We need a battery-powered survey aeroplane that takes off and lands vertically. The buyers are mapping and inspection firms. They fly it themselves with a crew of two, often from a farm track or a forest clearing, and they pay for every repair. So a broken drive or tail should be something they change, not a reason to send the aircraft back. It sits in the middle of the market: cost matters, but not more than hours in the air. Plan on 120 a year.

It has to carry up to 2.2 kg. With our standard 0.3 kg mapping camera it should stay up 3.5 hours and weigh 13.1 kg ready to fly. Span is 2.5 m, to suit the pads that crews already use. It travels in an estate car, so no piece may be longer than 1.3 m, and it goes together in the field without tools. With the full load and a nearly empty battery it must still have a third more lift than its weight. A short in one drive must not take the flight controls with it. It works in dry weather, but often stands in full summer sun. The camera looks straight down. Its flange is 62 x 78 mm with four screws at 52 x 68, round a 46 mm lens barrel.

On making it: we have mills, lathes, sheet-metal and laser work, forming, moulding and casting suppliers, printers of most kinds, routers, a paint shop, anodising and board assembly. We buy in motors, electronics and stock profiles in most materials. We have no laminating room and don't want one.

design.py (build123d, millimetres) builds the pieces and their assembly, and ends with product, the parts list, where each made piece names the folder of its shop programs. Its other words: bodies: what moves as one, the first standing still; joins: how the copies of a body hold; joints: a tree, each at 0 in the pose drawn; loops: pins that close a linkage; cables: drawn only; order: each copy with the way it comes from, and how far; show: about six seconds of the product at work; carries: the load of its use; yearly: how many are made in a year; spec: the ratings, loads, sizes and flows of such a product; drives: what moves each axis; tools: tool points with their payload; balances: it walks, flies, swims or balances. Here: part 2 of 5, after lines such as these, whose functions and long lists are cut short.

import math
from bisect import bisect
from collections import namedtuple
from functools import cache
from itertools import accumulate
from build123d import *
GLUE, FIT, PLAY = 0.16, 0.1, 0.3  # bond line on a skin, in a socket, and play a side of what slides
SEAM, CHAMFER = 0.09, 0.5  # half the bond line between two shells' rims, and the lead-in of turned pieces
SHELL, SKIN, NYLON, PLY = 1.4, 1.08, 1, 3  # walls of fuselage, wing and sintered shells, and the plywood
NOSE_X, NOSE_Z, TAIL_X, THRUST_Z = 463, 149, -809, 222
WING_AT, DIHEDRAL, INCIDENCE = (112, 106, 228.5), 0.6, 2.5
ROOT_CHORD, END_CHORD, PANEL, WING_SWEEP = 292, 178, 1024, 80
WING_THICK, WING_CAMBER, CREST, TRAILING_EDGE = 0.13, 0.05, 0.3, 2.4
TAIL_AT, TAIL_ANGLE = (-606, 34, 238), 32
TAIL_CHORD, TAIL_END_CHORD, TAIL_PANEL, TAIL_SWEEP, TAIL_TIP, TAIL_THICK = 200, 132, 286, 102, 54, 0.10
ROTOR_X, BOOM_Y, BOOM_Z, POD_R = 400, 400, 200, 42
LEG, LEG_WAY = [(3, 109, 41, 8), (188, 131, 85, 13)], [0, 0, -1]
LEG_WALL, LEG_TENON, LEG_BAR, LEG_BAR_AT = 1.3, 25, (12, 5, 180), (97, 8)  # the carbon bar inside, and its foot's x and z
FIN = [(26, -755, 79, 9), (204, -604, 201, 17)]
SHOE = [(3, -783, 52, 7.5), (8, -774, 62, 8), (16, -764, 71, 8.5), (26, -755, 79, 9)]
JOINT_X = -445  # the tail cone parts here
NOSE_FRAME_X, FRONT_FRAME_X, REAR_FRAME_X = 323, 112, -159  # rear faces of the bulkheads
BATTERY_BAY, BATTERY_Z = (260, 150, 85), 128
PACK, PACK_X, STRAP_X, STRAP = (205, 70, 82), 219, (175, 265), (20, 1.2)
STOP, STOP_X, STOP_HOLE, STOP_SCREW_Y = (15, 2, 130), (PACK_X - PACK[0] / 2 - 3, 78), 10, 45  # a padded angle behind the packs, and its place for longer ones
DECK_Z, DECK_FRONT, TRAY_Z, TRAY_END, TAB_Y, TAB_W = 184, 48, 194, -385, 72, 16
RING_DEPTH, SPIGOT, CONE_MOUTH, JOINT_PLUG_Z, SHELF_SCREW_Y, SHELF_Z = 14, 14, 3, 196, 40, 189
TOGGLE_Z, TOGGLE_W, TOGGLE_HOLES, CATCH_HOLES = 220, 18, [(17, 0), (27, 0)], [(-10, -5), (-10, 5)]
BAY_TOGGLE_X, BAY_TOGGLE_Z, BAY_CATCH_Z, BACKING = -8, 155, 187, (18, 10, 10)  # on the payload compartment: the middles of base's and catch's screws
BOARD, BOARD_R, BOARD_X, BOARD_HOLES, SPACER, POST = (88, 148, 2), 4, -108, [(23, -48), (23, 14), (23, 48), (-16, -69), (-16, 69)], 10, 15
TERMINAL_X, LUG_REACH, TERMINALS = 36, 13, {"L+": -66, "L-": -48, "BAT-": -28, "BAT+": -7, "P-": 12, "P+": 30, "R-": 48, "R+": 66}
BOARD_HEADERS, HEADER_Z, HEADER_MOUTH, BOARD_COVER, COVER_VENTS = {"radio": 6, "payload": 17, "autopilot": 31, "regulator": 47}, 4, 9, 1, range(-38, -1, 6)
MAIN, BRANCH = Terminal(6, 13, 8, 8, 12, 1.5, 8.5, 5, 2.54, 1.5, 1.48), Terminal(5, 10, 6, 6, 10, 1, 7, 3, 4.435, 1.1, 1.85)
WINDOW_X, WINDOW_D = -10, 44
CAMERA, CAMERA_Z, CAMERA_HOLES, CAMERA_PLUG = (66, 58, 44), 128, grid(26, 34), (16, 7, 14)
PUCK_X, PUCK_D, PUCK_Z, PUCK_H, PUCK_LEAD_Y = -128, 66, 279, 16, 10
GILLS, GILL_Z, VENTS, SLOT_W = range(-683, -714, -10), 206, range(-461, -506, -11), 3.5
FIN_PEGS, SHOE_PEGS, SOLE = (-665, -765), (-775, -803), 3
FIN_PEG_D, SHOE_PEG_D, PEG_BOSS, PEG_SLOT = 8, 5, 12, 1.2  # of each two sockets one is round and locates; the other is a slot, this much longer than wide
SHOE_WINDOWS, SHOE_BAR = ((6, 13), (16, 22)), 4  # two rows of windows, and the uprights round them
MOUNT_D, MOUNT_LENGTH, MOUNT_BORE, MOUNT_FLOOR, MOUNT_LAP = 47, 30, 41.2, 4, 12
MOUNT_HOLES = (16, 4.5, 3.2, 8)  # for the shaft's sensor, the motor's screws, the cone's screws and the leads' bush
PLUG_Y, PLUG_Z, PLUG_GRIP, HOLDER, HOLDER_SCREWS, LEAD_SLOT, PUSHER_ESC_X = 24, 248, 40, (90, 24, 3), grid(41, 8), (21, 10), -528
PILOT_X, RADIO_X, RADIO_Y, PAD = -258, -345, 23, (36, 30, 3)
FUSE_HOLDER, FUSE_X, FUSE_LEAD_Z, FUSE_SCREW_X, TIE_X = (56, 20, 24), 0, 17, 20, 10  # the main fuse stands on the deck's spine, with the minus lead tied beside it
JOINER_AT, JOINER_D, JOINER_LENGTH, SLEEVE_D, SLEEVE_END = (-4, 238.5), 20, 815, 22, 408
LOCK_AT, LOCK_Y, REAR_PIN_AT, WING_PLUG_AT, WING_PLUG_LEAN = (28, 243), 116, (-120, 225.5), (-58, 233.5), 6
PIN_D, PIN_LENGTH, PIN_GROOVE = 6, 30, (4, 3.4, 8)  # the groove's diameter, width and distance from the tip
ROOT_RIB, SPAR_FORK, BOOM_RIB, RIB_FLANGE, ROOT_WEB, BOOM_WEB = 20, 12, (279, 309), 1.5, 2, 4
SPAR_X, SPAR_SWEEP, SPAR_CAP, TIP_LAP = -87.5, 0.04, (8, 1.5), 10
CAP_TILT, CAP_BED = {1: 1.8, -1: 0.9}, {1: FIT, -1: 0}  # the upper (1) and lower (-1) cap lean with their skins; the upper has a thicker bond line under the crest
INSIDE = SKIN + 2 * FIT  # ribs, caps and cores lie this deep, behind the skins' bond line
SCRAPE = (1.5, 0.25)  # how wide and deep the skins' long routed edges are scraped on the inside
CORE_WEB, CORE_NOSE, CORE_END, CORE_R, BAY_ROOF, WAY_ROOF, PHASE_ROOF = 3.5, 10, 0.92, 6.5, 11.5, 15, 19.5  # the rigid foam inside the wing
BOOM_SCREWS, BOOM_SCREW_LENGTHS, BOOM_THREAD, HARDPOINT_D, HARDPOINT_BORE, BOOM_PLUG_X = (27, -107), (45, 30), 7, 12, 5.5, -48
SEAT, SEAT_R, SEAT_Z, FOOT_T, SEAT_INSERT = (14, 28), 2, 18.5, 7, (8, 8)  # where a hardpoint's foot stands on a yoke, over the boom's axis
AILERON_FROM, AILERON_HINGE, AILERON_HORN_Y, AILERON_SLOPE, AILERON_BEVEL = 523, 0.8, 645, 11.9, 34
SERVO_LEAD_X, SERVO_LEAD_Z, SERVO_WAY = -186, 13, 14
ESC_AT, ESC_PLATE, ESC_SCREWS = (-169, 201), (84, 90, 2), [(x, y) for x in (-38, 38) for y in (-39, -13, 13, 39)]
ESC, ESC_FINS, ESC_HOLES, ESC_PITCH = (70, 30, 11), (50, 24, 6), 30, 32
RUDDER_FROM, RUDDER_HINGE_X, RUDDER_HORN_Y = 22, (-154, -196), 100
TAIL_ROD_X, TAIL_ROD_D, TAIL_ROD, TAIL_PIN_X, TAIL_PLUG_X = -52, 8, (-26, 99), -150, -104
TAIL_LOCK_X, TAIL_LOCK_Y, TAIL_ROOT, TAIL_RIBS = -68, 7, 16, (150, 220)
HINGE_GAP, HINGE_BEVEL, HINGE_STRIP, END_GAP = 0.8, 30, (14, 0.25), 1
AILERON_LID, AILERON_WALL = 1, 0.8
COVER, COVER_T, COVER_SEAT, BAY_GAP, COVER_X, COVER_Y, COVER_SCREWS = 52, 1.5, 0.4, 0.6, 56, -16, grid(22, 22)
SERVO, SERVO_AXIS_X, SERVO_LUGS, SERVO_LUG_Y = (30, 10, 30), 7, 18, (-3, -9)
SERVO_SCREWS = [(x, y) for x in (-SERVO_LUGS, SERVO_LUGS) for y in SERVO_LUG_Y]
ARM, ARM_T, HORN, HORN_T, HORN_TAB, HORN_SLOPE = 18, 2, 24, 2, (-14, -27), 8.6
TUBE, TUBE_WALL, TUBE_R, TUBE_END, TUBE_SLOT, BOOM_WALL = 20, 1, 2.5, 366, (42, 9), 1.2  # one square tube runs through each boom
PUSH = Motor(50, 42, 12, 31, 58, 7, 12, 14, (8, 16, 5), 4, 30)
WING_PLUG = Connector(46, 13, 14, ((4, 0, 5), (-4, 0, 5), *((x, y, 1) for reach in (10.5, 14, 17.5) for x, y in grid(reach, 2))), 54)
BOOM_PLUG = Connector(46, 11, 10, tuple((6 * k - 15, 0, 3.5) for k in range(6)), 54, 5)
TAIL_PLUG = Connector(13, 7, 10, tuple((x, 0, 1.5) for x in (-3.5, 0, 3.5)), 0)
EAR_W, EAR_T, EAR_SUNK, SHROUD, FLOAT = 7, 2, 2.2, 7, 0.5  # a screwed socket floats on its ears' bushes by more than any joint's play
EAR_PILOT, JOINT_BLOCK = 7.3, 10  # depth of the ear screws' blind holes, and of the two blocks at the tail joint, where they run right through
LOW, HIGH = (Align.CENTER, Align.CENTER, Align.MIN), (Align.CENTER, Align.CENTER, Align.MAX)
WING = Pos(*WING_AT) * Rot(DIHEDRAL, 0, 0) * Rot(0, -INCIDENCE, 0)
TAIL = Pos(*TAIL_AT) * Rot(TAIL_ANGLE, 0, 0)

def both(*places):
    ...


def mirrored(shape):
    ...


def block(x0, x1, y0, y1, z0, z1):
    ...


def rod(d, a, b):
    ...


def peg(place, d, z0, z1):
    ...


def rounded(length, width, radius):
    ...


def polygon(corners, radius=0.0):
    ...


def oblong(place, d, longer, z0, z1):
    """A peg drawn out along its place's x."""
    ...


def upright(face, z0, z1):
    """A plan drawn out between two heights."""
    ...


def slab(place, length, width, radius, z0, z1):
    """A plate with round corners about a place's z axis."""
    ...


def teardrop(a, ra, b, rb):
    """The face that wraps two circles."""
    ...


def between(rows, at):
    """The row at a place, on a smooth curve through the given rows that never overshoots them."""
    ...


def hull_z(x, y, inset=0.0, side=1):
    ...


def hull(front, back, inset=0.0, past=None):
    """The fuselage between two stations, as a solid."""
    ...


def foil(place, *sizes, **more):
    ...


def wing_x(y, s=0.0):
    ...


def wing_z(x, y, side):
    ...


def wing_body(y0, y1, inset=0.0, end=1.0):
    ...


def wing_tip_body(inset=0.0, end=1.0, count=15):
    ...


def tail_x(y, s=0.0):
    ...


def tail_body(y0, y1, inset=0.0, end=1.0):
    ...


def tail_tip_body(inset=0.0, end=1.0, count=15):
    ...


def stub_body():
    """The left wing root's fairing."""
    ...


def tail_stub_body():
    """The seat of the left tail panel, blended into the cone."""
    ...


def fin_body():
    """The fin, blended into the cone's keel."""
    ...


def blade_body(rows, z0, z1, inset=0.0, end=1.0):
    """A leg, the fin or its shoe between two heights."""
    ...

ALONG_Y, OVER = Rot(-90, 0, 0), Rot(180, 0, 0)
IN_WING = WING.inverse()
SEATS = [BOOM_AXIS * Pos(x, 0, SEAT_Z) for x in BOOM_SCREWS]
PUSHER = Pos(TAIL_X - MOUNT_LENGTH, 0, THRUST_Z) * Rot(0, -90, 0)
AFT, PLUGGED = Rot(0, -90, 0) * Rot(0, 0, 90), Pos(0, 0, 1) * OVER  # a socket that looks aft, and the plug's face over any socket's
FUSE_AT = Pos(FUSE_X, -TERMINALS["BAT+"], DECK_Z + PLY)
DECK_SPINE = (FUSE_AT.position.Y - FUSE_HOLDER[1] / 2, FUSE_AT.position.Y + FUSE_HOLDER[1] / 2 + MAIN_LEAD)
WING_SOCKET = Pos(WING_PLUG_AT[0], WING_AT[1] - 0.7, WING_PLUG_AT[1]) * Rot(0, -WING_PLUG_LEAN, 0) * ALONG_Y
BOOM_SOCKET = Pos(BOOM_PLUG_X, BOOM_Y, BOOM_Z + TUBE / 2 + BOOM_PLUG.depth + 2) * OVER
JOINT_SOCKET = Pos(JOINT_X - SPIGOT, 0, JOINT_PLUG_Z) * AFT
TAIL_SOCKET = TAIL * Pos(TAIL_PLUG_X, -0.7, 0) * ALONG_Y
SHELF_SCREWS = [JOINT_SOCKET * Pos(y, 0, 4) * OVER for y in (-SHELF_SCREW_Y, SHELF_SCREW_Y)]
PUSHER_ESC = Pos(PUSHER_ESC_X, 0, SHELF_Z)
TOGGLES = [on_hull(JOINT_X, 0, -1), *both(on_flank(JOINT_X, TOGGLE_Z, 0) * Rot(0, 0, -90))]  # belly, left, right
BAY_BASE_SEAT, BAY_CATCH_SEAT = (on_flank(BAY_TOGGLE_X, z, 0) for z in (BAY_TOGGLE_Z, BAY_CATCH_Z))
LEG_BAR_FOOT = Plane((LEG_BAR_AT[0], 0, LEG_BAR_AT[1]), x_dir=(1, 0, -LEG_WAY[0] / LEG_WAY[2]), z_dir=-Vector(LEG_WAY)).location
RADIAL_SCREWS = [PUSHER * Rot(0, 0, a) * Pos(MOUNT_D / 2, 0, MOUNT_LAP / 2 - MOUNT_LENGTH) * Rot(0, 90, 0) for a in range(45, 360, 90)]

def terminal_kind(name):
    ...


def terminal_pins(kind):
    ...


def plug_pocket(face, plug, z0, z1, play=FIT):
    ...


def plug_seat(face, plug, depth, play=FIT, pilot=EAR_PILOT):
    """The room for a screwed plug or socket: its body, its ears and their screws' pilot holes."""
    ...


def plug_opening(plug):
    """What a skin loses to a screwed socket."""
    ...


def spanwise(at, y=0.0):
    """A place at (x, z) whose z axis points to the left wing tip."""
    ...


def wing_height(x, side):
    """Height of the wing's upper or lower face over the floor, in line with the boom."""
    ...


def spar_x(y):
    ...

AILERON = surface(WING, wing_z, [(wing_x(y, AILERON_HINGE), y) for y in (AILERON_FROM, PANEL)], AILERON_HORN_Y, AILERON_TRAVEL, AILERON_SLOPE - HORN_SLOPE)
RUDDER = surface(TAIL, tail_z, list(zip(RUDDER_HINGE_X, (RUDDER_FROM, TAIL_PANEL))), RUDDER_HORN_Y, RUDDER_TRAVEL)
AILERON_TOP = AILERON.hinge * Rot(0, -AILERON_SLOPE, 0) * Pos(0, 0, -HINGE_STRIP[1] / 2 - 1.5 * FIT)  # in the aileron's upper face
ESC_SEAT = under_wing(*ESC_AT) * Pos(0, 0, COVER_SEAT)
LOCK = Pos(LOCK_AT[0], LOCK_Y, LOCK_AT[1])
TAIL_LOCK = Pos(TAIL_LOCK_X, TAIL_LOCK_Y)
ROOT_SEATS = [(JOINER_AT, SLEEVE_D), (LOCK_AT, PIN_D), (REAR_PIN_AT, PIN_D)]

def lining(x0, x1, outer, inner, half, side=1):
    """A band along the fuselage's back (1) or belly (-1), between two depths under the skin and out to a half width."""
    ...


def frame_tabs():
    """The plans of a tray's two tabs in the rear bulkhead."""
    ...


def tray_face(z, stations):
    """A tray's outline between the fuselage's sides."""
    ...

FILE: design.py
def make_battery_tray():
    """The floor of the 260 x 150 x 85 bay"""
    front, half = NOSE_FRAME_X - FIT, BATTERY_BAY[1] / 2
    edge = [(front - BATTERY_BAY[0], half), (285, half), (front, 66), (front, 30), (front + PLY + FIT, 30)]
    with BuildPart() as tray:
        with BuildSketch():
            Polygon(*[(x, -y) for x, y in edge], *edge[::-1], align=None)
            with Locations(*[(x, y) for x in STRAP_X for y in (half, -half)]):
                Rectangle(STRAP[0] + 1, 2 * (half - PACK[1] - 0.3), mode=Mode.SUBTRACT)
            with Locations(*[(x, y) for x in (138, 220, 298) for y in (-35, 35)]):
                RectangleRounded(32, 42, 8, mode=Mode.SUBTRACT)
            with Locations(*[(x - STOP_HOLE, y) for x in STOP_X for y in (-STOP_SCREW_Y, STOP_SCREW_Y)]):
                Circle(1.6, mode=Mode.SUBTRACT)
        extrude(amount=PLY)
    return tray.part


STOP_SCREWS = [Pos(STOP_HOLE, y, STOP[1]) for y in (-STOP_SCREW_Y, STOP_SCREW_Y)]


def make_battery_stop():
    """The packs stand between it and the nose bulkhead, which fixes the centre of gravity"""
    leg, wall, length = STOP
    with BuildPart() as stop:
        with BuildSketch(Plane.XZ):
            Polygon((0, 0), (leg, 0), (leg, wall), (wall, wall), (wall, leg), (0, leg), align=None)
        extrude(amount=length / 2, both=True)
        with Locations(*STOP_SCREWS):
            Hole(1.7)
    return stop.part


def make_stop_pad():
    """It keeps the packs' soft wrap off the stop"""
    with BuildPart() as pad:
        with BuildSketch():
            RectangleRounded(STOP[0] - 2, STOP[2], 2)
        extrude(amount=PAD[2])
    return pad.part


def make_deck():
    """It roofs the payload compartment, with the power board under it and the heavy leads above. Each lug's barrel stands in a hole, and so cannot turn"""
    back = REAR_FRAME_X + PLY + FIT
    with BuildPart() as deck:
        with BuildSketch():
            add([tray_face(DECK_Z, [DECK_FRONT + (back - DECK_FRONT) * k / 5 for k in range(6)]), *frame_tabs()])
            with Locations(*[(BOARD_X + x, -y) for x, y in BOARD_HOLES], *[(FUSE_X + x, FUSE_AT.position.Y) for x in (-FUSE_SCREW_X, FUSE_SCREW_X)]):
                Circle(1.7, mode=Mode.SUBTRACT)
            for name, y in TERMINALS.items():
                with Locations((BOARD_X + TERMINAL_X + LUG_REACH, -y)):
                    Circle(terminal_kind(name).barrel / 2 + 1, mode=Mode.SUBTRACT)
            with Locations(*[(BOARD_X + x, 0) for x in COVER_VENTS[1::2]]):
                SlotOverall(110, 5, rotation=90, mode=Mode.SUBTRACT)
            with Locations(*[(BAY_TOGGLE_X, side * BAY_CATCH_SEAT.position.Y) for side in (1, -1)]):
                RectangleRounded(BACKING[0] + 2, 2 * BACKING[2] + 2, 2, mode=Mode.SUBTRACT)
            for inner, outer in zip(DECK_SPINE, (-80, 80)):
                with Locations((-5, (inner + outer) / 2)):
                    RectangleRounded(70, abs(outer - inner), 14, mode=Mode.SUBTRACT)
        extrude(amount=PLY)
    return deck.part


def esc_cutouts():
    """The window for a speed controller's fins and its two screw holes, as faces about its middle."""
    window = Face(Wire.make_rect(ESC_FINS[0] + 1, ESC_FINS[1] + 1))
    return [window, *(Pos(x, 0) * Face(Wire.make_circle(1.7)) for x in (-ESC_HOLES, ESC_HOLES))]


def make_avionics_tray():
    """It carries autopilot, radio, receiver and regulator"""
    front = REAR_FRAME_X - FIT
    with BuildPart() as tray:
        with BuildSketch():
            add([tray_face(TRAY_Z, [front + (TRAY_END - front) * k / 6 for k in range(7)]), *frame_tabs()])
            with Locations(*[(PILOT_X + x, y) for x in (45, -25) for y in (-52, 52)]):
                RectangleRounded(50, 30, 10, mode=Mode.SUBTRACT)
        extrude(amount=PLY)
    return tray.part


@cache
def make_left_stub_rib():
    """The wing root's fairing, bonded by its spread foot on the shell's outer face, which the tool gives."""
    with BuildPart() as rib:
        add(stub_body())
        # Hollow behind the root's face; a collar takes the joiner's 600 N, and bosses the pins and the socket
        bosses = [peg(spanwise(at), d + 5, 20 if d == SLEEVE_D else WING_AT[1] - 12, WING_AT[1]) for at, d in ROOT_SEATS]
        bosses += [slab(WING_SOCKET, WING_PLUG.ears + 10, WING_PLUG.height + 4, 3, -10.5, 0)]
        room = Solid.extrude(Face(foil(Pos(0, -PLAY - ROOT_WEB), ROOT_CHORD, WING_THICK, WING_CAMBER, SHELL, 0.97)), (0, -70, 0))
        add(WING * room - bosses, mode=Mode.SUBTRACT)
        add(hull(WING_AT[0] + 30, WING_AT[0] - ROOT_CHORD - 40, -GLUE), mode=Mode.SUBTRACT)
        add([peg(spanwise(at), d + 2 * FIT, 20, 110) for at, d in ROOT_SEATS] + plug_seat(WING_SOCKET, WING_PLUG, 20, FLOAT), mode=Mode.SUBTRACT)
        add(WING * through_rib(lightening(0, 0.05, 0.23, 3), -2 * ROOT_WEB, 0), mode=Mode.SUBTRACT)
    return rib.part


def make_right_stub_rib():
    return mirrored(make_left_stub_rib())


def catch_boss(place, grow=0.0):
    """The block in the cone's mouth under a latch's catch; it keys into the ring's spigot."""
    return place * block(-16 - grow, -2.5 + grow, -TOGGLE_W / 2 - grow, TOGGLE_W / 2 + grow, -10 - grow, 0)


def make_joint_ring():
    """Bonded in the fuselage's end: the tail cone seats on its shoulder and conical spigot, and it backs the latches and holds the tail's socket"""
    bond, spigot, end = SHELL + GLUE, CONE_MOUTH + 2 * FIT, JOINT_X - SPIGOT
    screws = [place * Pos(*at) for place in TOGGLES for at in TOGGLE_HOLES]
    backing = [slab(place * Pos(18, 0), 29, TOGGLE_W + 2, 3, -4.4, 2) for place in TOGGLES] + [peg(place, 7.5, -10, 0) for place in screws]
    with BuildPart() as ring:
        add([hull(JOINT_X + 40, JOINT_X, bond), hull(JOINT_X + 1, end, spigot)])
        add(hull(JOINT_X + 41, JOINT_X + 3, bond + 1.3) + block(JOINT_X + RING_DEPTH, JOINT_X + 42, -80, 80, 100, 300) - backing, mode=Mode.SUBTRACT)
        add(hull(JOINT_X + 3.2, end - 1, spigot + 1.4) - JOINT_SOCKET * block(-70, 70, -1.5, 1.5, -9, -1), mode=Mode.SUBTRACT)
        add(slab(JOINT_SOCKET, WING_PLUG.ears + 12, WING_PLUG.height + 5, 3, -JOINT_BLOCK, 0))
        add(plug_seat(JOINT_SOCKET, WING_PLUG, 20, FLOAT, pilot=JOINT_BLOCK), mode=Mode.SUBTRACT)
        add([*(catch_boss(place, 2 * FIT) for place in TOGGLES), *(peg(place, 2.3, -11, 0) for place in screws)], mode=Mode.SUBTRACT)
    return ring.part


def make_controller_shelf():
    """It slides into the cone's mouth with the tail's plug and the pusher's controller, which lies over the vents"""
    face, front, back, half = JOINT_SOCKET * PLUGGED, JOINT_X - SPIGOT - 8, PUSHER_ESC_X - ESC[0] / 2 - 2, WING_PLUG.width / 2 + 1
    with BuildPart() as shelf:
        add([slab(face, WING_PLUG.ears + 12, WING_PLUG.height + 5, 3, -JOINT_BLOCK, 0), slab(face, 2 * SHELF_SCREW_Y + 10, 10, 4, -6, -3)])
        add(upright(polygon([(front, half + 1.5), (back, half - 4), (back, 4 - half), (front, -half - 1.5)]), SHELF_Z - PLY, SHELF_Z))
        cheek = polygon([(front, half, SHELF_Z), (front, half, JOINT_PLUG_Z + 7), (back + 10, half - 5, SHELF_Z)])
        add([Solid.extrude(cheek, (0, 1.5, 0)), Solid.extrude(mirrored(cheek), (0, -1.5, 0))])
        add([PUSHER_ESC * upright(cutout, -5, 0) for cutout in esc_cutouts()], mode=Mode.SUBTRACT)
        add([*plug_seat(face, WING_PLUG, 20, pilot=JOINT_BLOCK), *(peg(place, 3.2, -4, 1) for place in SHELF_SCREWS)], mode=Mode.SUBTRACT)
    return shelf.part


def tail_sockets():
    """Place, diameter and depth of the seats for a tail panel's rod and pins."""
    return [(Pos(TAIL_ROD_X, 0) * ALONG_Y, TAIL_ROD_D, -TAIL_ROD[0]), (Pos(TAIL_LOCK_X, 0) * ALONG_Y, PIN_D, PIN_LENGTH - PIN_GROOVE[2] - TAIL_LOCK_Y),
            (Pos(TAIL_PIN_X, 0) * ALONG_Y, 4, 12)]


def cone_frame(x, z, width, height):
    """A bulkhead in the cone, with an opening for the leads and the cooling air."""
    return block(x - 0.75, x + 0.75, -50, 50, 170, 270) - slab(Pos(x, 0, z) * AFT, width, height, 8, -2, 2)


def make_tail_cone():
    sockets = [(p, d, depth) for place, d, depth in tail_sockets() for p in both(TAIL * place)]
    fin_front, fin_rear = (Pos(x, 0, hull_z(x, 0, 0, -1)) for x in FIN_PEGS)
    axis, rod_end = Pos(TAIL_X, 0, THRUST_Z) * Rot(0, -90, 0), (TAIL * Pos(TAIL_ROD_X, TAIL_ROD[0])).position
    with BuildPart() as cone:
        add(hull(JOINT_X, TAIL_X))
        root = tail_stub_body()
        add([root, mirrored(root)])
        add(peg(axis, MOUNT_BORE - 2 * FIT, -1, MOUNT_LAP))
        # Bosses round the seats, the fin's pegs and the shelf's screws
        bosses = [peg(p, d + 5, -depth - 1.5, 0) for p, d, depth in sockets] + [peg(fin_front, PEG_BOSS, -3, 9), oblong(fin_rear, PEG_BOSS, PEG_SLOT, -3, 9)]
        bosses += [slab(p, TAIL_PLUG.width + 4, TAIL_PLUG.height + 4, 3, -8, 0) for p in both(TAIL_SOCKET)]
        bosses += [slab(p * Pos(math.copysign(8, p.position.Y), 0), 26, 9, 4, -11.5, -3) for p in SHELF_SCREWS]
        # A yoke and a bulkhead carry the tail panels' 4 N m from rod to rod; a second bulkhead ties their rear pins and the fin
        bosses += [slab(Pos(rod_end.X, 0, rod_end.Z + 2) * AFT, 2 * rod_end.Y + 14, 16, 3, -6, 6), cone_frame(rod_end.X, 205, 36, 18), cone_frame(TAIL_AT[0] + TAIL_PIN_X, 218, 26, 22)]
        add(hull(JOINT_X - SPIGOT - 1, TAIL_X + 4, NYLON) - bosses, mode=Mode.SUBTRACT)
        add(hull(JOINT_X + 1, JOINT_X - SPIGOT - 2, CONE_MOUTH), mode=Mode.SUBTRACT)
        add([lining(VENTS[0] + 3, VENTS[-1] - 6, 0.5, CONE_MOUTH - FIT, 28, -1), *map(catch_boss, TOGGLES)])
        add(peg(axis, 27, -6, MOUNT_LAP + 1), mode=Mode.SUBTRACT)
        add([peg(p, d + 2 * FIT, -depth - FIT, 1) for p, d, depth in sockets], mode=Mode.SUBTRACT)
        # The front socket locates the fin; the slot behind lines it up with the keel, and takes the scatter of the pegs' distance
        add([peg(fin_front, FIN_PEG_D + 2 * FIT, -4, 10), oblong(fin_rear, FIN_PEG_D + 2 * FIT, PEG_SLOT, -4, 10)], mode=Mode.SUBTRACT)
        add([plug_pocket(p, TAIL_PLUG, -16, 2) for p in both(TAIL_SOCKET)], mode=Mode.SUBTRACT)
        add([peg(p, 2.3, -13, 0) for p in RADIAL_SCREWS + SHELF_SCREWS + [place * Pos(*at) for place in TOGGLES for at in CATCH_HOLES]], mode=Mode.SUBTRACT)
        add([slab(Pos(x, 0, GILL_Z) * Rot(0, 12, 0) * ALONG_Y, SLOT_W, 13, 1.5, y, y + 26) for x in GILLS for y in (14, -40)], mode=Mode.SUBTRACT)
        add([slab(Pos(x, 0), SLOT_W, 46, 1.5, 140, 178) for x in VENTS], mode=Mode.SUBTRACT)
    return cone.part


def make_fin():
    foot, top = FIN[0][0], FIN[-1][0]
    pegs = [Pos(x, 0, hull_z(x, 0, 0, -1)) for x in FIN_PEGS]
    shoe_front, shoe_rear = (Pos(x, 0, foot) for x in SHOE_PEGS)
    with BuildPart() as fin:
        add(fin_body() - hull(-590, TAIL_X, -GLUE))
        # Hollow, with two upright webs across it and two sockets for the shoe
        room = blade_body(FIN, foot + 2, top - 1, NYLON, 0.93) - hull(-589, TAIL_X + 1, -GLUE - 1.5)
        add(room - [block(x - 0.6, x + 0.6, -10, 10, 60, 170) for x in (-735, -775)] - [peg(p, PEG_BOSS, 0, 11) for p in (shoe_front, shoe_rear)], mode=Mode.SUBTRACT)
        add([peg(p, FIN_PEG_D, -12, 8) for p in pegs])
        add([peg(p, 5, -13, 9) for p in pegs], mode=Mode.SUBTRACT)
        # The rear socket locates the shoe; the slot lies in front, where the fin is thickest
        add([peg(shoe_rear, SHOE_PEG_D + 2 * FIT, -1, 12), oblong(shoe_front, SHOE_PEG_D + 2 * FIT, PEG_SLOT, -1, 12)], mode=Mode.SUBTRACT)
    return fin.part


def make_fin_shoe():
    """A lattice skid, pegged into the fin."""
    top, post = SHOE[-1][0] - FIT, SHOE_PEGS[1]
    with BuildPart() as shoe:
        add(blade_body(SHOE, SOLE, top))
        add([peg(Pos(x, 0), SHOE_PEG_D, top - 1, top + 10) for x in SHOE_PEGS])
        for row in SHOE_WINDOWS:
            edges = [(z, *between(SHOE, z)[:2]) for z in row]
            front = [(lead - 1.5 * SHOE_BAR, z) for z, lead, _ in edges] + [(post + SHOE_BAR / 2, z) for z in row[::-1]]
            back = [(lead - chord + SHOE_BAR, z) for z, lead, chord in edges] + [(post - SHOE_BAR / 2, z) for z in row[::-1]]
            add([through_rib(polygon(corners, 1.5), -6, 6) for corners in (front, back)], mode=Mode.SUBTRACT)
    return shoe.part


def sole(rows):
    _, lead, chord, thick = rows[0]
    with BuildPart() as pad:
        with BuildSketch():
            add(teardrop((lead - thick / 2, 0), thick / 2, (lead - chord + 2, 0), 2))
        extrude(amount=SOLE)
    return pad.part


def make_fin_sole():
    return sole(SHOE)


@cache
def make_leg_sole():
    return sole(LEG)


def bolt_circle(motor):
    return [(Rot(0, 0, a) * Pos(motor.circle / 2, 0)).position for a in range(45, 360, 90)]


MOUNT_LEAD = Pos(-MOUNT_D / 2, 0, -11) * Rot(0, -90, 0)  # the phase leads loop from the motor's base into the cup's underside here


def make_motor_mount():
    """A cup over the tail cone's end; its floor is the pusher's firewall, with four M4 on a 30 circle."""
    centre, firewall, radial, lead = MOUNT_HOLES
    with BuildPart() as cup:
        Cylinder(MOUNT_D / 2, MOUNT_LENGTH, align=HIGH)
        with Locations((0, 0, -MOUNT_FLOOR)):
            Cylinder(MOUNT_BORE / 2, MOUNT_LENGTH, align=HIGH, mode=Mode.SUBTRACT)
        chamfer(cup.edges().filter_by(GeomType.CIRCLE).filter_by(lambda e: abs(e.center().Z + MOUNT_FLOOR) > 1), CHAMFER)
        Hole(centre / 2)
        with Locations(*bolt_circle(PUSH)):
            Hole(firewall / 2)
        add([peg(MOUNT_LEAD, lead, -6, 1), *(peg(PUSHER.inverse() * p, radial, -6, 1) for p in RADIAL_SCREWS)], mode=Mode.SUBTRACT)
    return cup.part


def make_lead_bush():
    """It lines the cup's hole for the phase leads"""
    with BuildPart() as bush:
        Cylinder(MOUNT_HOLES[3] / 2 + 2 * FIT, MOUNT_FLOOR - PLAY, align=LOW)
        Cylinder(MOUNT_HOLES[3] / 2 + 1, 1.5, align=HIGH)
        Hole(3)
    return bush.part


def make_shaft_sensor():
    """It sits in the firewall's middle hole, and reads the magnet in the pusher's shaft across a gap of 1.2"""
    with BuildPart() as sensor:
        Cylinder(MOUNT_HOLES[0] / 2 - FIT, MOUNT_FLOOR - 1, align=LOW)
        Cylinder(MOUNT_HOLES[0] / 2 + 2, 2, align=HIGH)
    return sensor.part


def make_puck_base():
    with BuildPart() as base:
        add(peg(Pos(PUCK_X, 0), 44, 262, PUCK_Z) - hull(PUCK_X + 30, PUCK_X - 30, -GLUE))
        add(peg(Pos(PUCK_X, 0), 32, 262, PUCK_Z), mode=Mode.SUBTRACT)
    return base.part


WINDOW_Z = 100

def make_camera_cradle():
    """Bonded in the payload compartment, it holds the window and the camera"""
    at = Pos(WINDOW_X, 0)
    with BuildPart() as cradle:
        add(slab(at, 64, 80, 8, 90, WINDOW_Z + 4) & lining(WINDOW_X + 40, WINDOW_X - 40, SHELL + GLUE, 15, 55, -1))
        add([peg(at * Pos(x, y), 8, WINDOW_Z + 3, CAMERA_Z) for x, y in CAMERA_HOLES])
        add([peg(at, WINDOW_D, 80, 110), peg(at, WINDOW_D + 6 + 2 * FIT, WINDOW_Z, 110)], mode=Mode.SUBTRACT)
        add([peg(at * Pos(x, y), 2.3, CAMERA_Z - 10, CAMERA_Z) for x, y in CAMERA_HOLES], mode=Mode.SUBTRACT)
    return cradle.part


def make_window():
    with BuildPart() as pane:
        Cylinder(WINDOW_D / 2 + 3, 2, align=LOW)
    return pane.part


@cache
def make_damping_pad():
    with BuildPart() as pad:
        with BuildSketch():
            RectangleRounded(*PAD[:2], 3)
        extrude(amount=PAD[2])
    return pad.part


def make_power_board():
    with BuildPart() as board:
        with BuildSketch():
            RectangleRounded(*BOARD[:2], BOARD_R)
            with Locations(*BOARD_HOLES):
                Circle(1.6, mode=Mode.SUBTRACT)
            for name, y in TERMINALS.items():
                with Locations((TERMINAL_X, y)), terminal_pins(terminal_kind(name)):
                    Circle(terminal_kind(name).hole / 2, mode=Mode.SUBTRACT)
        extrude(amount=BOARD[2])
    return board.part


def make_terminal_cover():
    """Screwed over the power board, it reaches up to the deck and shuts all that is live off from the payload bay; a wall parts each terminal from the next"""
    wall, floor, rows = BOARD_COVER, BOARD[2] + POST, sorted(TERMINALS.values())
    back, front, half = -BOARD[0] / 2 - 1, TERMINAL_X + LUG_REACH + MAIN.barrel / 2 + 1.5, BOARD[1] / 2 + 1
    middle = Pos((back + front) / 2, 0)
    with BuildPart() as cover:
        add(slab(middle, front - back + 2 * wall, 2 * (half + wall), BOARD_R + wall, PLAY - SPACER, floor + wall))
        fillet(cover.edges().group_by(Axis.Z)[-1], wall + 1)
        add(slab(middle, front - back, 2 * half, BOARD_R, -SPACER, floor), mode=Mode.SUBTRACT)
        for y in ((a + b) / 2 for a, b in zip(rows, rows[1:])):
            add([block(TERMINAL_X - 7, front, y - wall / 2, y + wall / 2, BOARD[2] + 1, floor), block(BOARD[0] / 2 + 1, front, y - wall / 2, y + wall / 2, PLAY - SPACER, floor)])
        # The rear wall stands against the bulkhead and is low, with a notch for the plugs; the vents lie under the step-downs, far from the terminals.
        add(block(back - 2 * wall, back + BOARD_R, -half - 2 * wall, half + 2 * wall, -SPACER, 0), mode=Mode.SUBTRACT)
        add(block(back - 2 * wall, back + 1, min(BOARD_HEADERS.values()) - 6, max(BOARD_HEADERS.values()) + 8, 0, BOARD[2] + 3 * HEADER_Z), mode=Mode.SUBTRACT)
        with BuildSketch(Plane.XY.offset(floor)):
            with Locations(*[(x, y) for x in COVER_VENTS for y in (-40, 40)]):
                SlotOverall(44, 2, rotation=90)
            with Locations(*BOARD_HOLES):
                Circle(1.7)
        extrude(amount=wall, mode=Mode.SUBTRACT)
    return cover.part


# ---------------------------------------------------------------- wing pieces
def lightening(y, s0, s1, margin):
    """A window in a rib between two fractions of the chord, laid flat."""
    ends = []
    for s, way in ((s0, -1), (s1, 1)):
        x = wing_x(y, s) + way * 6
        top, bottom = wing_z(x, y, 1), wing_z(x, y, -1)
        ends += [(x, (top + bottom) / 2), (top - bottom) / 2 - INSIDE - margin]
    return teardrop(*ends)


def through_rib(face, y0, y1):
    return Solid.extrude(Pos(0, y0) * Rot(90, 0, 0) * face, (0, y1 - y0, 0))


def lock_fairing(grow=0.0):
    """The plan of the wing lock's fairing, in the wing's frame."""
    at = (IN_WING * LOCK * Pos(0, 0, 15)).position
    return teardrop((at.X, at.Y), 6.5 + grow, (at.X - 56, at.Y), 2.5 + grow)


def aileron_bay():
    """The plan of what the skins lose to the aileron."""
    a, b = ((AILERON.hinge * Pos(HINGE_GAP / 2, y)).position for y in (AILERON.inner, AILERON.outer + 12))
    face = Face(Wire.make_polygon([(a.X, AILERON_FROM), (b.X, b.Y), (-310, b.Y), (-310, AILERON_FROM)]))
    return face.fillet_2d(2.2, [face.vertices().sort_by_distance((a.X, AILERON_FROM, 0))[0]])


def skin_cutouts(side):
    """The plans of the openings in the upper (1) or lower (-1) skin."""
    def plan(at, *sizes):
        return Pos(at.X, at.Y) * rounded(*sizes)
    points = [(IN_WING * Pos(x, BOOM_Y, wing_height(x, side))).position for x in BOOM_SCREWS]
    if side > 0:
        return [*(Pos(p.X, p.Y) * Face(Wire.make_circle(HARDPOINT_D / 2 + PLAY)) for p in points), lock_fairing(PLAY)]
    faces, socket = [plan(p, SEAT[0] + 2 * PLAY, SEAT[1] + 2 * PLAY, SEAT_R + PLAY) for p in points], (IN_WING * BOOM_SOCKET).position
    return [*faces, Pos(socket.X, socket.Y) * plug_opening(BOOM_PLUG), plan(ESC_SEAT.position, ESC_PLATE[0] + 2 * BAY_GAP, ESC_PLATE[1] + 2 * BAY_GAP, 3.5),
            plan((AILERON.hinge * AILERON.cover).position, COVER + 2 * BAY_GAP, COVER + 2 * BAY_GAP, 3.5)]


@cache
def wing_skin(side):
    with BuildPart() as skin:
        add(wing_body(0, PANEL - GLUE))
        add(wing_body(-1, PANEL + 1, SKIN, 0.995), mode=Mode.SUBTRACT)
        add(block(10, -310, -10, PANEL + 10, side * SEAM, -side * 40), mode=Mode.SUBTRACT)
        long_edges = [aileron_bay(), *(skin_cutouts(side)[-2:] if side < 0 else [])]
        add([upright(Face(face.outer_wire().offset_2d(SCRAPE[0])), -20, 40) & wing_body(-1, PANEL + 1, SKIN - SCRAPE[1], 0.985) for face in long_edges], mode=Mode.SUBTRACT)
        add([upright(face, -20, 40) for face in (aileron_bay(), *skin_cutouts(side))], mode=Mode.SUBTRACT)
    return skin.part


def make_left_upper_skin():
    return wing_skin(1)


def make_left_lower_skin():
    return wing_skin(-1)


def make_right_upper_skin():
    return mirrored(wing_skin(1))


def make_right_lower_skin():
    return mirrored(wing_skin(-1))


SPAR_ENDS = (ROOT_RIB + GLUE, PANEL - TIP_LAP - 2 * GLUE)


def spar_edge(y, side, depth):
    """A point on the spar's line, a depth inside the upper or lower cap's outer face."""
    return Vector(spar_x(y), y, wing_z(spar_x(y), y, side) - side * (INSIDE + CAP_BED[side] + depth))


def spar_notch_z():
    """Spar and boom rib are halved into each other at this height."""
    return spar_edge(sum(BOOM_RIB) / 2, 1, SPAR_CAP[1] + 6).Z


def cap_place(side):
    """The middle of the upper (1) or lower (-1) cap, its x along the spar."""
    a, b = (spar_edge(y, side, SPAR_CAP[1] / 2) for y in SPAR_ENDS)
    return Plane((a + b) / 2, x_dir=b - a, z_dir=Vector(1, 0, 0).cross(b - a)).location * Rot(CAP_TILT[side], 0, 0)


def on_spar(y):
    """A place on the spar's line, its y along the spar."""
    return Pos(spar_x(y), y) * Rot(0, 0, math.degrees(math.atan(SPAR_SWEEP)))


def web_place(a, b):
    """Stands a flat web upright along the line from a to b."""
    way = Vector(b.X - a.X, b.Y - a.Y, 0).normalized()
    return Plane((a.X, a.Y, 0), x_dir=way, z_dir=way.cross(Vector(0, 0, 1))).location * Pos(0, 0, -PLY / 2)


@cache
def make_spar_web():
    """It stands between the two carbon caps; 16.3 kg at 3.8 g puts 175 MPa in the caps and 300 in the joiner"""
    stretch, (start, end), (y0, y1) = math.hypot(1, SPAR_SWEEP), SPAR_ENDS, BOOM_RIB
    with BuildPart() as web:
        with BuildSketch():
            Polygon(*[((y - start) * stretch, spar_edge(y, side, SPAR_CAP[1] + FIT).Z) for y, side in ((start, -1), (end, -1), (end, 1), (start, 1))], align=None)
            with Locations((((y0 + y1) / 2 - start) * stretch, spar_notch_z() - FIT)):
                Rectangle(y1 - y0 + 2 * GLUE, 20, align=(Align.CENTER, Align.MIN), mode=Mode.SUBTRACT)
        extrude(amount=PLY)
    return web.part


def rear_web_point(y, ahead=PLY / 2):
    return Vector(wing_x(y, AILERON_HINGE) + HINGE_GAP / 2 + SCRAPE[0] + GLUE + ahead, y, 0)


REAR_WEB_ENDS = (AILERON_FROM - PLY, PANEL - GLUE)


@cache
def make_rear_web():
    """It closes the wing ahead of the aileron"""
    start, end = REAR_WEB_ENDS

    def edge(y, side):
        return min(side * wing_z(rear_web_point(y, ahead).X, y, side) for ahead in (0, PLY)) * side - side * (INSIDE if side > 0 else SKIN + GLUE)
    with BuildPart() as web:
        with BuildSketch():
            Polygon(*[(y - start, edge(y, side)) for y, side in ((start, -1), (end, -1), (end, 1), (start, 1))], align=None)
        extrude(amount=PLY)
    return web.part


# Both skins are bonded all over six cores of rigid foam, which also back the seam at the leading edge. Windows leave webs at most 34 apart, between which
# the skin buckles at 9 MPa or more; it sees 3 MPa at 3.8 g, and 4 more when it is 30 K warmer than at bonding
Core = namedtuple("Core", "ends plan windows pockets")
INNER_BAY, MIDDLE_BAY, OUTER_BAY = (ROOT_RIB + GLUE, BOOM_RIB[0] - GLUE), (BOOM_RIB[1] + GLUE, REAR_WEB_ENDS[0] - GLUE), (REAR_WEB_ENDS[0], PANEL - TIP_LAP - GLUE)


def lanes(front, back, ends, across, along):
    """Rows of windows between two edges of a core, each edge given as its x at y."""
    def corner(i, j, u, v):
        y = ends[0] + (ends[1] - ends[0] - CORE_WEB) * (j + v) / along + CORE_WEB * (1 - v)
        return front(y) + (back(y) - front(y) + CORE_WEB) * (i + u) / across - CORE_WEB * (1 - u), y
    return [polygon([corner(i, j, u, v) for u, v in ((0, 0), (0, 1), (1, 1), (1, 0))], CORE_R) for j in range(along) for i in range(across)]


def cap_x(y, side):
    """A core's edge ahead of the spar's caps (1) or behind them (-1)."""
    return spar_x(y) + side * (SPAR_CAP[0] / 2 + GLUE)


def lead_way(x, width, y0, y1, roof=WAY_ROOF):
    return Pos(x, (y0 + y1) / 2) * rounded(width, y1 - y0, CORE_R), roof


def frame_room(seat, length, width):
    return Pos(seat.position.X, seat.position.Y) * rounded(length + 13, width + 13, CORE_R), BAY_ROOF


def bay_core(ends, front, back, rows, pockets=(), nose=0.0):
    """A core between two edges, with so many windows across and along."""
    plan = polygon([(front(y), y) for y in ends] + [(back(y), y) for y in ends[::-1]])
    return Core(ends, plan, lanes(lambda y: front(y) - nose, back, ends, *rows), pockets)


def nose_core(ends, along):
    return bay_core(ends, wing_x, lambda y: cap_x(y, 1), (2, along), nose=CORE_NOSE - CORE_WEB)


def inner_nose_core():
    return nose_core(INNER_BAY, 2)


def middle_nose_core():
    return nose_core(MIDDLE_BAY, 1)


def outer_nose_core():
    return nose_core(OUTER_BAY, 3)


def inner_rear_core():
    """Behind the joiner's sleeve, with room for the controllers and a way for the leads."""
    (y0, y1), front = INNER_BAY, (IN_WING * spanwise(JOINER_AT)).position.X - SLEEVE_D / 2 - PLAY
    pockets = [frame_room(ESC_SEAT, *ESC_PLATE[:2]), lead_way(ESC_AT[0], WING_PLUG.width, y0 - 8, y0 + 24), lead_way(ESC_AT[0], 22, y0, y1 - 36),
               lead_way(ESC_AT[0], 2 * ESC_PITCH, y1 - 44, y1 + 8), lead_way((IN_WING * BOOM_SOCKET).position.X, BOOM_PLUG.width, y1 - 30, y1 + 8, PHASE_ROOF)]
    return bay_core(INNER_BAY, lambda y: front, lambda y: wing_x(y, CORE_END), (5, 2), pockets)


def middle_rear_core():
    """From the boom to the aileron, with a way for the servo's lead."""
    y0, y1 = MIDDLE_BAY
    return bay_core(MIDDLE_BAY, lambda y: cap_x(y, -1), lambda y: wing_x(y, CORE_END), (5, 1), [lead_way(SERVO_LEAD_X, SERVO_WAY, y0 - 8, y1 + 8)])


def outer_rear_core():
    """From the spar to the rear web, with room for the servo."""
    cover = AILERON.hinge * AILERON.cover
    pockets = [frame_room(cover, COVER, COVER), lead_way(SERVO_LEAD_X, SERVO_WAY, OUTER_BAY[0] - 8, cover.position.Y)]
    return bay_core(OUTER_BAY, lambda y: cap_x(y, -1), lambda y: rear_web_point(y, PLY + GLUE).X, (3, 3), pockets)


def core_body(core):
    return wing_body(core.ends[0] - 2, core.ends[1] + 2, INSIDE, 0.95)


def foam_core(core):
    with BuildPart() as foam:
        add(core_body(core))
        add(upright(core.plan, -20, 40), mode=Mode.INTERSECT)
        add([upright(window, -20, 40) for window in core.windows], mode=Mode.SUBTRACT)
        for pocket, roof in core.pockets:
            add(upright(pocket, -20, roof), mode=Mode.SUBTRACT)
    return foam.part


@cache
def make_left_inner_nose_core():
    return foam_core(inner_nose_core())


def make_right_inner_nose_core():
    return mirrored(make_left_inner_nose_core())


@cache
def make_left_inner_rear_core():
    return foam_core(inner_rear_core())


def make_right_inner_rear_core():
    return mirrored(make_left_inner_rear_core())


@cache
def make_left_middle_nose_core():
    return foam_core(middle_nose_core())


def make_right_middle_nose_core():
    return mirrored(make_left_middle_nose_core())


@cache
def make_left_middle_rear_core():
    return foam_core(middle_rear_core())


def make_right_middle_rear_core():
    return mirrored(make_left_middle_rear_core())


@cache
def make_left_outer_nose_core():
    return foam_core(outer_nose_core())


def make_right_outer_nose_core():
    return mirrored(make_left_outer_nose_core())


@cache
def make_left_outer_rear_core():
    return foam_core(outer_rear_core())


def make_right_outer_rear_core():
    return mirrored(make_left_outer_rear_core())


LOCK_SCREW, LOCK_INSERT_Z = 16, 17  # over the lock pin's axis


def rib_room(y0, y1, bosses):
    """The hollow of a rib, inside its flanges and round its bosses, which are given in the product's frame."""
    return wing_body(y0, y1, INSIDE + RIB_FLANGE, 0.91) - [IN_WING * boss for boss in bosses]


@cache
def make_left_root_rib():
    """It takes the joiner's sleeve, both pins and the plug, and carries the wing lock in its fairing."""
    at = (IN_WING * LOCK).position
    ridge = [(at.X + x, wing_z(at.X + x, at.Y, 1) + high) for x, high in ((8, 1.2), (-16, 4.2), (-60, 0.2))]
    with BuildPart() as rib:
        add(wing_body(0, ROOT_RIB, INSIDE, 0.95))
        with BuildSketch(Plane.XZ) as crown:
            with BuildLine():
                ThreePointArc(*ridge)
                Polyline(ridge[2], (ridge[2][0], at.Z), (ridge[0][0], at.Z), ridge[0])
            make_face()
        fairing = extrude(crown.sketch, 30, both=True, mode=Mode.PRIVATE)
        add(fairing & upright(lock_fairing(), 0, 45))
        # A tray, with posts for the lock, the spar and the rear pin, and bosses for the sleeve and the plug
        bosses = [LOCK * block(-9.5, 6, -20, 20, -40, 30), spanwise(REAR_PIN_AT) * block(-5, 5, -20, 20, 100, 130), peg(spanwise(JOINER_AT), SLEEVE_D + 5, 100, 130),
                  slab(WING_SOCKET * PLUGGED, WING_PLUG.ears + 10, WING_PLUG.height + 4, 3, -10.5, 1)]
        add(rib_room(ROOT_WEB, ROOT_RIB + 1, bosses), mode=Mode.SUBTRACT)
        add(through_rib(lightening(ROOT_RIB, 0.06, 0.22, 3.5), -1, ROOT_RIB + 1), mode=Mode.SUBTRACT)
        seats = [peg(spanwise(seat), d + 2 * FIT, 100, 130) for seat, d in ROOT_SEATS] + plug_seat(WING_SOCKET * PLUGGED, WING_PLUG, 30)
        seats += [peg(LOCK, 3.3, 0, 30), peg(LOCK, 4, LOCK_INSERT_Z - 4, 30), peg(LOCK, 9, LOCK_INSERT_Z, 30)]
        add([IN_WING * seat for seat in seats], mode=Mode.SUBTRACT)
        # The spar's web is bonded in this fork, which takes its shear
        low, high = (spar_edge(ROOT_RIB, side, SPAR_CAP[1] + 1).Z for side in (-1, 1))
        add([on_spar(ROOT_RIB) * block(side * (PLY / 2 + GLUE), side * (SPAR_CAP[0] / 2 - FIT), -0.5, SPAR_FORK, low, high) for side in (-1, 1)])
    return rib.part


def make_right_root_rib():
    return mirrored(make_left_root_rib())


@cache
def make_left_boom_rib():
    """It ties the boom's two hardpoints to the spar and the joiner, and holds the boom's socket"""
    (y0, y1), socket = BOOM_RIB, (IN_WING * BOOM_SOCKET).position
    half = SPAR_CAP[0] / 2 + GLUE
    with BuildPart() as rib:
        add(wing_body(y0, y1, INSIDE, 0.95))
        bosses = [seat * block(-reach, SEAT[0] / 2 + 2, -30, 30, 0, 50) for seat, reach in zip(SEATS, (22, SEAT[0] / 2 + 2))]
        bosses += [peg(spanwise(JOINER_AT), SLEEVE_D + 5, 380, 420), BOOM_SOCKET * block(-BOOM_PLUG.ears / 2 - 6, BOOM_SCREWS[0] - BOOM_PLUG_X, -30, 30, -BOOM_PLUG.depth, 5)]
        add(rib_room(y0 - 1, y1 - BOOM_WEB, bosses), mode=Mode.SUBTRACT)
        # The caps are bonded in grooves right across it, and the web in a slot from below; under the crest the bond line is as thick as the cap's.
        add(on_spar(y0) * block(-45, 25, -5, y1 - y0 + 5, spar_notch_z(), 40) - wing_body(y0 - 10, y1 + 10, INSIDE + CAP_BED[1], 0.95), mode=Mode.SUBTRACT)
        add([cap_place(side) * block(-500, 500, -half, half, -side * (SPAR_CAP[1] / 2 + FIT), 3 * side) for side in (1, -1)], mode=Mode.SUBTRACT)
        add(on_spar(y0) * block(-PLY / 2 - GLUE, PLY / 2 + GLUE, -2, y1 - y0 + 2, -20, spar_notch_z() + FIT), mode=Mode.SUBTRACT)
        add(through_rib(lightening(y1, 0.06, 0.17, 3.5), y0 - 1, y1 + 1), mode=Mode.SUBTRACT)
        # Over the socket the flange is cut away: 15 is free for the cups and the phase leads' bend. The servo's lead passes behind them.
        add(slab(Pos(socket.X, y0), BOOM_PLUG.width - 4, 2 * (socket.Y - y0) + BOOM_PLUG.height, 3, socket.Z + BOOM_PLUG.depth + 2, 40), mode=Mode.SUBTRACT)
        add(rod(5, (SERVO_LEAD_X, y1 - BOOM_WEB - 1, SERVO_LEAD_Z), (SERVO_LEAD_X, y1 + 1, SERVO_LEAD_Z)), mode=Mode.SUBTRACT)
        # The sleeve ends in a closed seat, and takes the boom's pitching moment to the root in torsion.
        seats = [peg(spanwise(JOINER_AT), SLEEVE_D + 2 * FIT, 380, SLEEVE_END + FIT), *plug_seat(BOOM_SOCKET, BOOM_PLUG, BOOM_PLUG.depth + 1, FLOAT)]
        seats += [peg(seat, HARDPOINT_D + 2 * FIT, 0, 50) for seat in SEATS] + [seat * block(-SEAT[0] / 2 - FIT, SEAT[0] / 2 + FIT, -30, 30, 0, FOOT_T + FIT) for seat in SEATS]
        add([IN_WING * seat for seat in seats], mode=Mode.SUBTRACT)
    return rib.part


def make_right_boom_rib():
    return mirrored(make_left_boom_rib())


def hardpoint(screw):
    """A bush through the wing that takes a boom screw's squeeze; its foot lies across the rib, and stands on the boom's yoke"""
    with BuildPart() as bush:
        with BuildSketch():
            RectangleRounded(*SEAT, SEAT_R)
        extrude(amount=FOOT_T)
        Cylinder(HARDPOINT_D / 2, screw - BOOM_THREAD, align=LOW)
        chamfer(bush.edges().sort_by(Axis.Z)[-1], CHAMFER)
        Hole(HARDPOINT_BORE / 2)
    return bush.part


@cache
def make_front_hardpoint():
    return hardpoint(BOOM_SCREW_LENGTHS[0])


@cache
def make_rear_hardpoint():
    return hardpoint(BOOM_SCREW_LENGTHS[1])


@cache
def make_lock_pin():
    """The tip of a lock screw stands in its groove; z = 0 is the groove's middle"""
    d, width, tip = PIN_GROOVE
    with BuildPart() as pin:
        with Locations((0, 0, tip)):
            Cylinder(PIN_D / 2, PIN_LENGTH, align=HIGH)
        chamfer(pin.edges().sort_by(Axis.Z)[-1], 2 * CHAMFER)
        chamfer(pin.edges().sort_by(Axis.Z)[0], CHAMFER)
        add(peg(Pos(), PIN_D + 1, -width / 2, width / 2) - peg(Pos(), d, -width, width), mode=Mode.SUBTRACT)
    return pin.part


def bay_frame(seat, length, width, window, screws):
    """Bonded on the lower skin round an opening, it gives a cover its seat and its screws their bosses"""
    y = seat.position.Y
    with BuildPart() as frame:
        add(slab(seat, length + 11, width + 11, 6, -3, 2.6) & wing_body(y - width, y + width, INSIDE))
        add(slab(seat, length + 2 * BAY_GAP - 3 * FIT, width + 2 * BAY_GAP - 3 * FIT, 3.4, 0, 2.6))
        add(slab(seat, *window, 3, -1, 4), mode=Mode.SUBTRACT)
        add([peg(seat * Pos(*at), 6.4, 0, 6.5) for at in screws])
        add([peg(seat * Pos(*at), 1.7, -1, 7) for at in screws], mode=Mode.SUBTRACT)
        add(IN_WING * peg(spanwise(JOINER_AT), SLEEVE_D + 2 * PLAY, 0, SLEEVE_END), mode=Mode.SUBTRACT)
    return frame.part


@cache
def make_left_controller_frame():
    return bay_frame(ESC_SEAT, *ESC_PLATE[:2], (68, 80), ESC_SCREWS)


def make_right_controller_frame():
    return mirrored(make_left_controller_frame())


@cache
def make_left_servo_frame():
    return bay_frame(AILERON.hinge * AILERON.cover, COVER, COVER, (COVER - 8, COVER - 8), COVER_SCREWS)


def make_right_servo_frame():
    return mirrored(make_left_servo_frame())


@cache
def make_controller_plate():
    """Two lift controllers are screwed on it, their fins standing through into the air."""
    with BuildPart() as plate:
        with BuildSketch():
            RectangleRounded(*ESC_PLATE[:2], 3)
            add([Pos(x, 0) * Rot(0, 0, 90) * face for x in (-ESC_PITCH / 2, ESC_PITCH / 2) for face in esc_cutouts()], mode=Mode.SUBTRACT)
            with Locations(*ESC_SCREWS):
                Circle(1.2, mode=Mode.SUBTRACT)
        extrude(amount=ESC_PLATE[2])
    return plate.part


@cache
def make_left_wing_tip():
    with BuildPart() as tip:
        add(wing_tip_body())
        # A spigot that serves as the last rib, and the room inside
        add(wing_body(PANEL - TIP_LAP, PANEL, INSIDE, 0.75))
        add(wing_tip_body(NYLON + FIT, 0.92, 9) - block(0, -300, PANEL - 5, PANEL + 1.2, -20, 40), mode=Mode.SUBTRACT)
        add(through_rib(lightening(PANEL, 0.08, 0.7, 1.6), PANEL - TIP_LAP - 1, PANEL + 3), mode=Mode.SUBTRACT)
    return tip.part


def make_right_wing_tip():
    return mirrored(make_left_wing_tip())


# ---------------------------------------------------------------- control surfaces
def aileron_section(y, inset=0.0, top=0.0):
    """The aileron's section at y along its hinge, as (x, z) in the frame of its upper face: the nose is bevelled to swing down."""
    span = (AILERON_TOP * Pos(0, y)).position.Y
    lower = [(AILERON_TOP.inverse() * Pos(x, span, wing_z(x, span, -1))).position for x in (wing_x(span, AILERON_HINGE + 0.03), wing_x(span, 1))]
    fall, bevel = (lower[0].Z - lower[1].Z) / (lower[0].X - lower[1].X), math.tan(math.radians(AILERON_BEVEL))
    nose, tail = -HINGE_GAP / 2 - inset * math.hypot(1, bevel), lower[1].X + inset

    def floor(x):
        return lower[1].Z + fall * (x - lower[1].X) + inset * math.hypot(1, fall)
    foot = (nose + bevel * floor(0)) / (1 - bevel * fall)
    return [(nose + bevel * top, top), (foot, floor(foot)), (tail, floor(tail)), (tail, top)]


AILERON_ENDS = (AILERON.inner + END_GAP, AILERON.outer - END_GAP)


def aileron_body(inset=0.0, top=0.0):
    """Its ends lean in by 3 degrees, for draft."""
    ends = zip(AILERON_ENDS, (1, -1))
    return Solid.make_loft([Wire.make_polygon([(x, y + way * (inset - 0.05 * z), z) for x, z in aileron_section(y, inset, top)]) for y, way in ends], ruled=True)


def horn_slot():
    return slab(Pos(sum(HORN_TAB) / 2 - 1, 0), HORN_TAB[0] - HORN_TAB[1] + 5, HORN_T + 2 * FIT, 1, -20, -AILERON_LID)


@cache
def make_left_aileron():
    """The lower skin, nose and ends in one trough."""
    with BuildPart() as trough:
        add(aileron_body(0, -AILERON_LID - 1.5 * FIT))
        add(aileron_body(AILERON_WALL, 1), mode=Mode.SUBTRACT)
        add(horn_slot(), mode=Mode.SUBTRACT)
    return trough.part


def make_right_aileron():
    return mirrored(make_left_aileron())


@cache
def make_aileron_top():
    corners = [(aileron_section(y, 0, -AILERON_LID)[k][0], y) for y, k in zip((*AILERON_ENDS, *AILERON_ENDS[::-1]), (0, 0, 3, 3))]
    with BuildPart() as top:
        with BuildSketch():
            Polygon(*corners, align=None)
        extrude(amount=AILERON_LID)
    return top.part


def hinge_strip(s):
    """Aramid tape bonded over the gap: the hinge and its seal."""
    with BuildPart() as strip:
        with Locations((0, (s.inner + s.outer) / 2)):
            Box(HINGE_STRIP[0], s.outer - s.inner - 8, HINGE_STRIP[1], align=LOW)
    return strip.part


def strip_place(s):
    return s.panel * s.hinge * Rot(0, -s.slope, 0) * Pos(0, 0, -HINGE_STRIP[1] / 2)


@cache
def make_aileron_hinge():
    return hinge_strip(AILERON)


@cache
def make_ruddervator_hinge():
    return hinge_strip(RUDDER)


def horn_face():
    """The horn with the tab that is bonded in a slot of the surface; x and y are the x and z about the hinge."""
    front, back = HORN_TAB
    with BuildSketch() as side:
        Polygon((front, -3.5), (back, -5.5), (back, -14), (-1, -HORN - 3.6), (1.5, -HORN + 3.2), (front, -15), align=None)
        with Locations((0, -HORN)):
            Circle(3.8)
            Circle(1.1, mode=Mode.SUBTRACT)
    return side.sketch


@cache
def make_horn():
    with BuildPart() as horn:
        extrude(horn_face(), HORN_T, dir=(0, 0, 1))
    return horn.part


@cache
def make_servo_cover():
    """The servo lies on it, and its arm stands through the slot."""
    with BuildPart() as cover:
        with BuildSketch():
            RectangleRounded(COVER, COVER, 3)
            with Locations(*COVER_SCREWS, *SERVO_SCREWS):
                Circle(1.2, mode=Mode.SUBTRACT)
            with Locations((SERVO_AXIS_X, -COVER_Y)):
                RectangleRounded(20, ARM_T + 1.5, 1, mode=Mode.SUBTRACT)
        extrude(amount=COVER_T)
    return cover.part


# ---------------------------------------------------------------- tail panels
def rudder_zone(grow):
    """All behind the ruddervator's hinge line and between its ends."""
    return RUDDER.hinge * block(HINGE_GAP / 2 + grow, -90, RUDDER.inner - 20, RUDDER.outer + 20, -30, 20) & block(0, -300, RUDDER_FROM - grow, TAIL_PANEL - 1 + grow, -30, 30)


@cache
def make_left_tail_panel():
    seat = RUDDER.hinge * RUDDER.cover
    with BuildPart() as panel:
        add(tail_body(0, TAIL_PANEL))
        add(tail_tip_body())
        # Hollow, with a spar round the rod, two ribs and a frame for the servo's cover
        frames = [rudder_zone(1.2), peg(Pos(TAIL_ROD_X, 0) * ALONG_Y, TAIL_ROD_D + 3, 0, TAIL_ROD[1] + 3), block(TAIL_ROD_X - 0.6, TAIL_ROD_X + 0.6, 0, TAIL_ROD[1], -20, 20)]
        frames += [slab(seat, COVER + 5, COVER + 5, 4, -5, 2), *(peg(seat * Pos(*at), 6.4, 0, 6.5) for at in COVER_SCREWS)]
        frames += [block(0, -300, y, y + 1, -20, 20) - rod(7, (tail_x(y, 0.35), y - 1, 0), (tail_x(y, 0.35), y + 2, 0)) for y in TAIL_RIBS]
        frames += [block(TAIL_ROD_X + 7, TAIL_LOCK_X - 7, 0, TAIL_ROOT + 2, -20, 20), peg(Pos(TAIL_PIN_X, 0) * ALONG_Y, 9, 0, 14)]
        frames += [slab(Pos(TAIL_PLUG_X, 0) * ALONG_Y, TAIL_PLUG.width + 4, TAIL_PLUG.height + 4, 3, 0, 9)]
        add(tail_body(2, TAIL_PANEL, NYLON, 0.94) + tail_tip_body(NYLON, 0.94, 6) - frames, mode=Mode.SUBTRACT)
        add(rudder_zone(0), mode=Mode.SUBTRACT)
        add(slab(seat, COVER + 0.6, COVER + 0.6, 3.3, -5, 0), mode=Mode.SUBTRACT)
        add(slab(seat, COVER - 8, COVER - 8, 3, -1, 3) - [peg(seat * Pos(*at), 6.4, -2, 7) for at in COVER_SCREWS], mode=Mode.SUBTRACT)
        add([peg(seat * Pos(*at), 1.7, -1, 7) for at in COVER_SCREWS], mode=Mode.SUBTRACT)
        depths = (TAIL_ROD[1] + 1, TAIL_ROOT, 12.5)
        add([peg(place, d + 2 * GLUE, -1, depth) for (place, d, _), depth in zip(tail_sockets(), depths)], mode=Mode.SUBTRACT)
        add(plug_pocket(Pos(TAIL_PLUG_X, 0) * ALONG_Y, TAIL_PLUG, -1, 12), mode=Mode.SUBTRACT)
        add([peg(TAIL_LOCK, 3.3, 0, 20), peg(TAIL_LOCK, 4, 5.5, 20), rod(5, (-25, -1, 0), (-25, 3, 0))], mode=Mode.SUBTRACT)
    return panel.part


def make_right_tail_panel():
    return mirrored(make_left_tail_panel())


@cache
def make_left_ruddervator():
    def behind(depth):
        return RUDDER.hinge * Pos(-HINGE_GAP / 2, 0) * Rot(0, HINGE_BEVEL, 0) * block(-depth, -90, RUDDER.inner - 20, RUDDER.outer + 20, -60, 20)
    y0, y1 = RUDDER_FROM + END_GAP, TAIL_PANEL - 1 - END_GAP
    with BuildPart() as rudder:
        add(tail_body(y0, y1) & behind(0))
        # Hollow, with a block for the horn and a hole for the powder in each end
        add((tail_body(y0 + 1, y1 - 1, NYLON, 0.95) & behind(NYLON)) - RUDDER.hinge * block(5, -40, -3, 3, -30, 10), mode=Mode.SUBTRACT)
        slot = [(HORN_TAB[0] + FIT, -3.4), (HORN_TAB[1] - FIT, -5.4), (HORN_TAB[1] - FIT, -20), (HORN_TAB[0] + FIT, -20)]
        add(RUDDER.hinge * through_rib(Face(Wire.make_polygon(slot)), -HORN_T / 2 - FIT, HORN_T / 2 + FIT), mode=Mode.SUBTRACT)
        add([peg(RUDDER.hinge * Pos(-11, y, -6) * ALONG_Y, 4, -6, 6) for y in (RUDDER.inner + 3, RUDDER.outer)], mode=Mode.SUBTRACT)
    return rudder.part


def make_right_ruddervator():
    return mirrored(make_left_ruddervator())


# ---------------------------------------------------------------- booms (about the boom's axis)
ALONG_X = Rot(0, 90, 0)


def tube_bore(x0, x1):
    return slab(ALONG_X, TUBE + 2 * FIT, TUBE + 2 * FIT, TUBE_R, x0, x1)


def leg_bar_room(grow):
    width, thick, length = LEG_BAR
    return LEG_BAR_FOOT * block(-width / 2 - grow, width / 2 + grow, -thick / 2 - grow, thick / 2 + grow, -FIT, length + FIT)
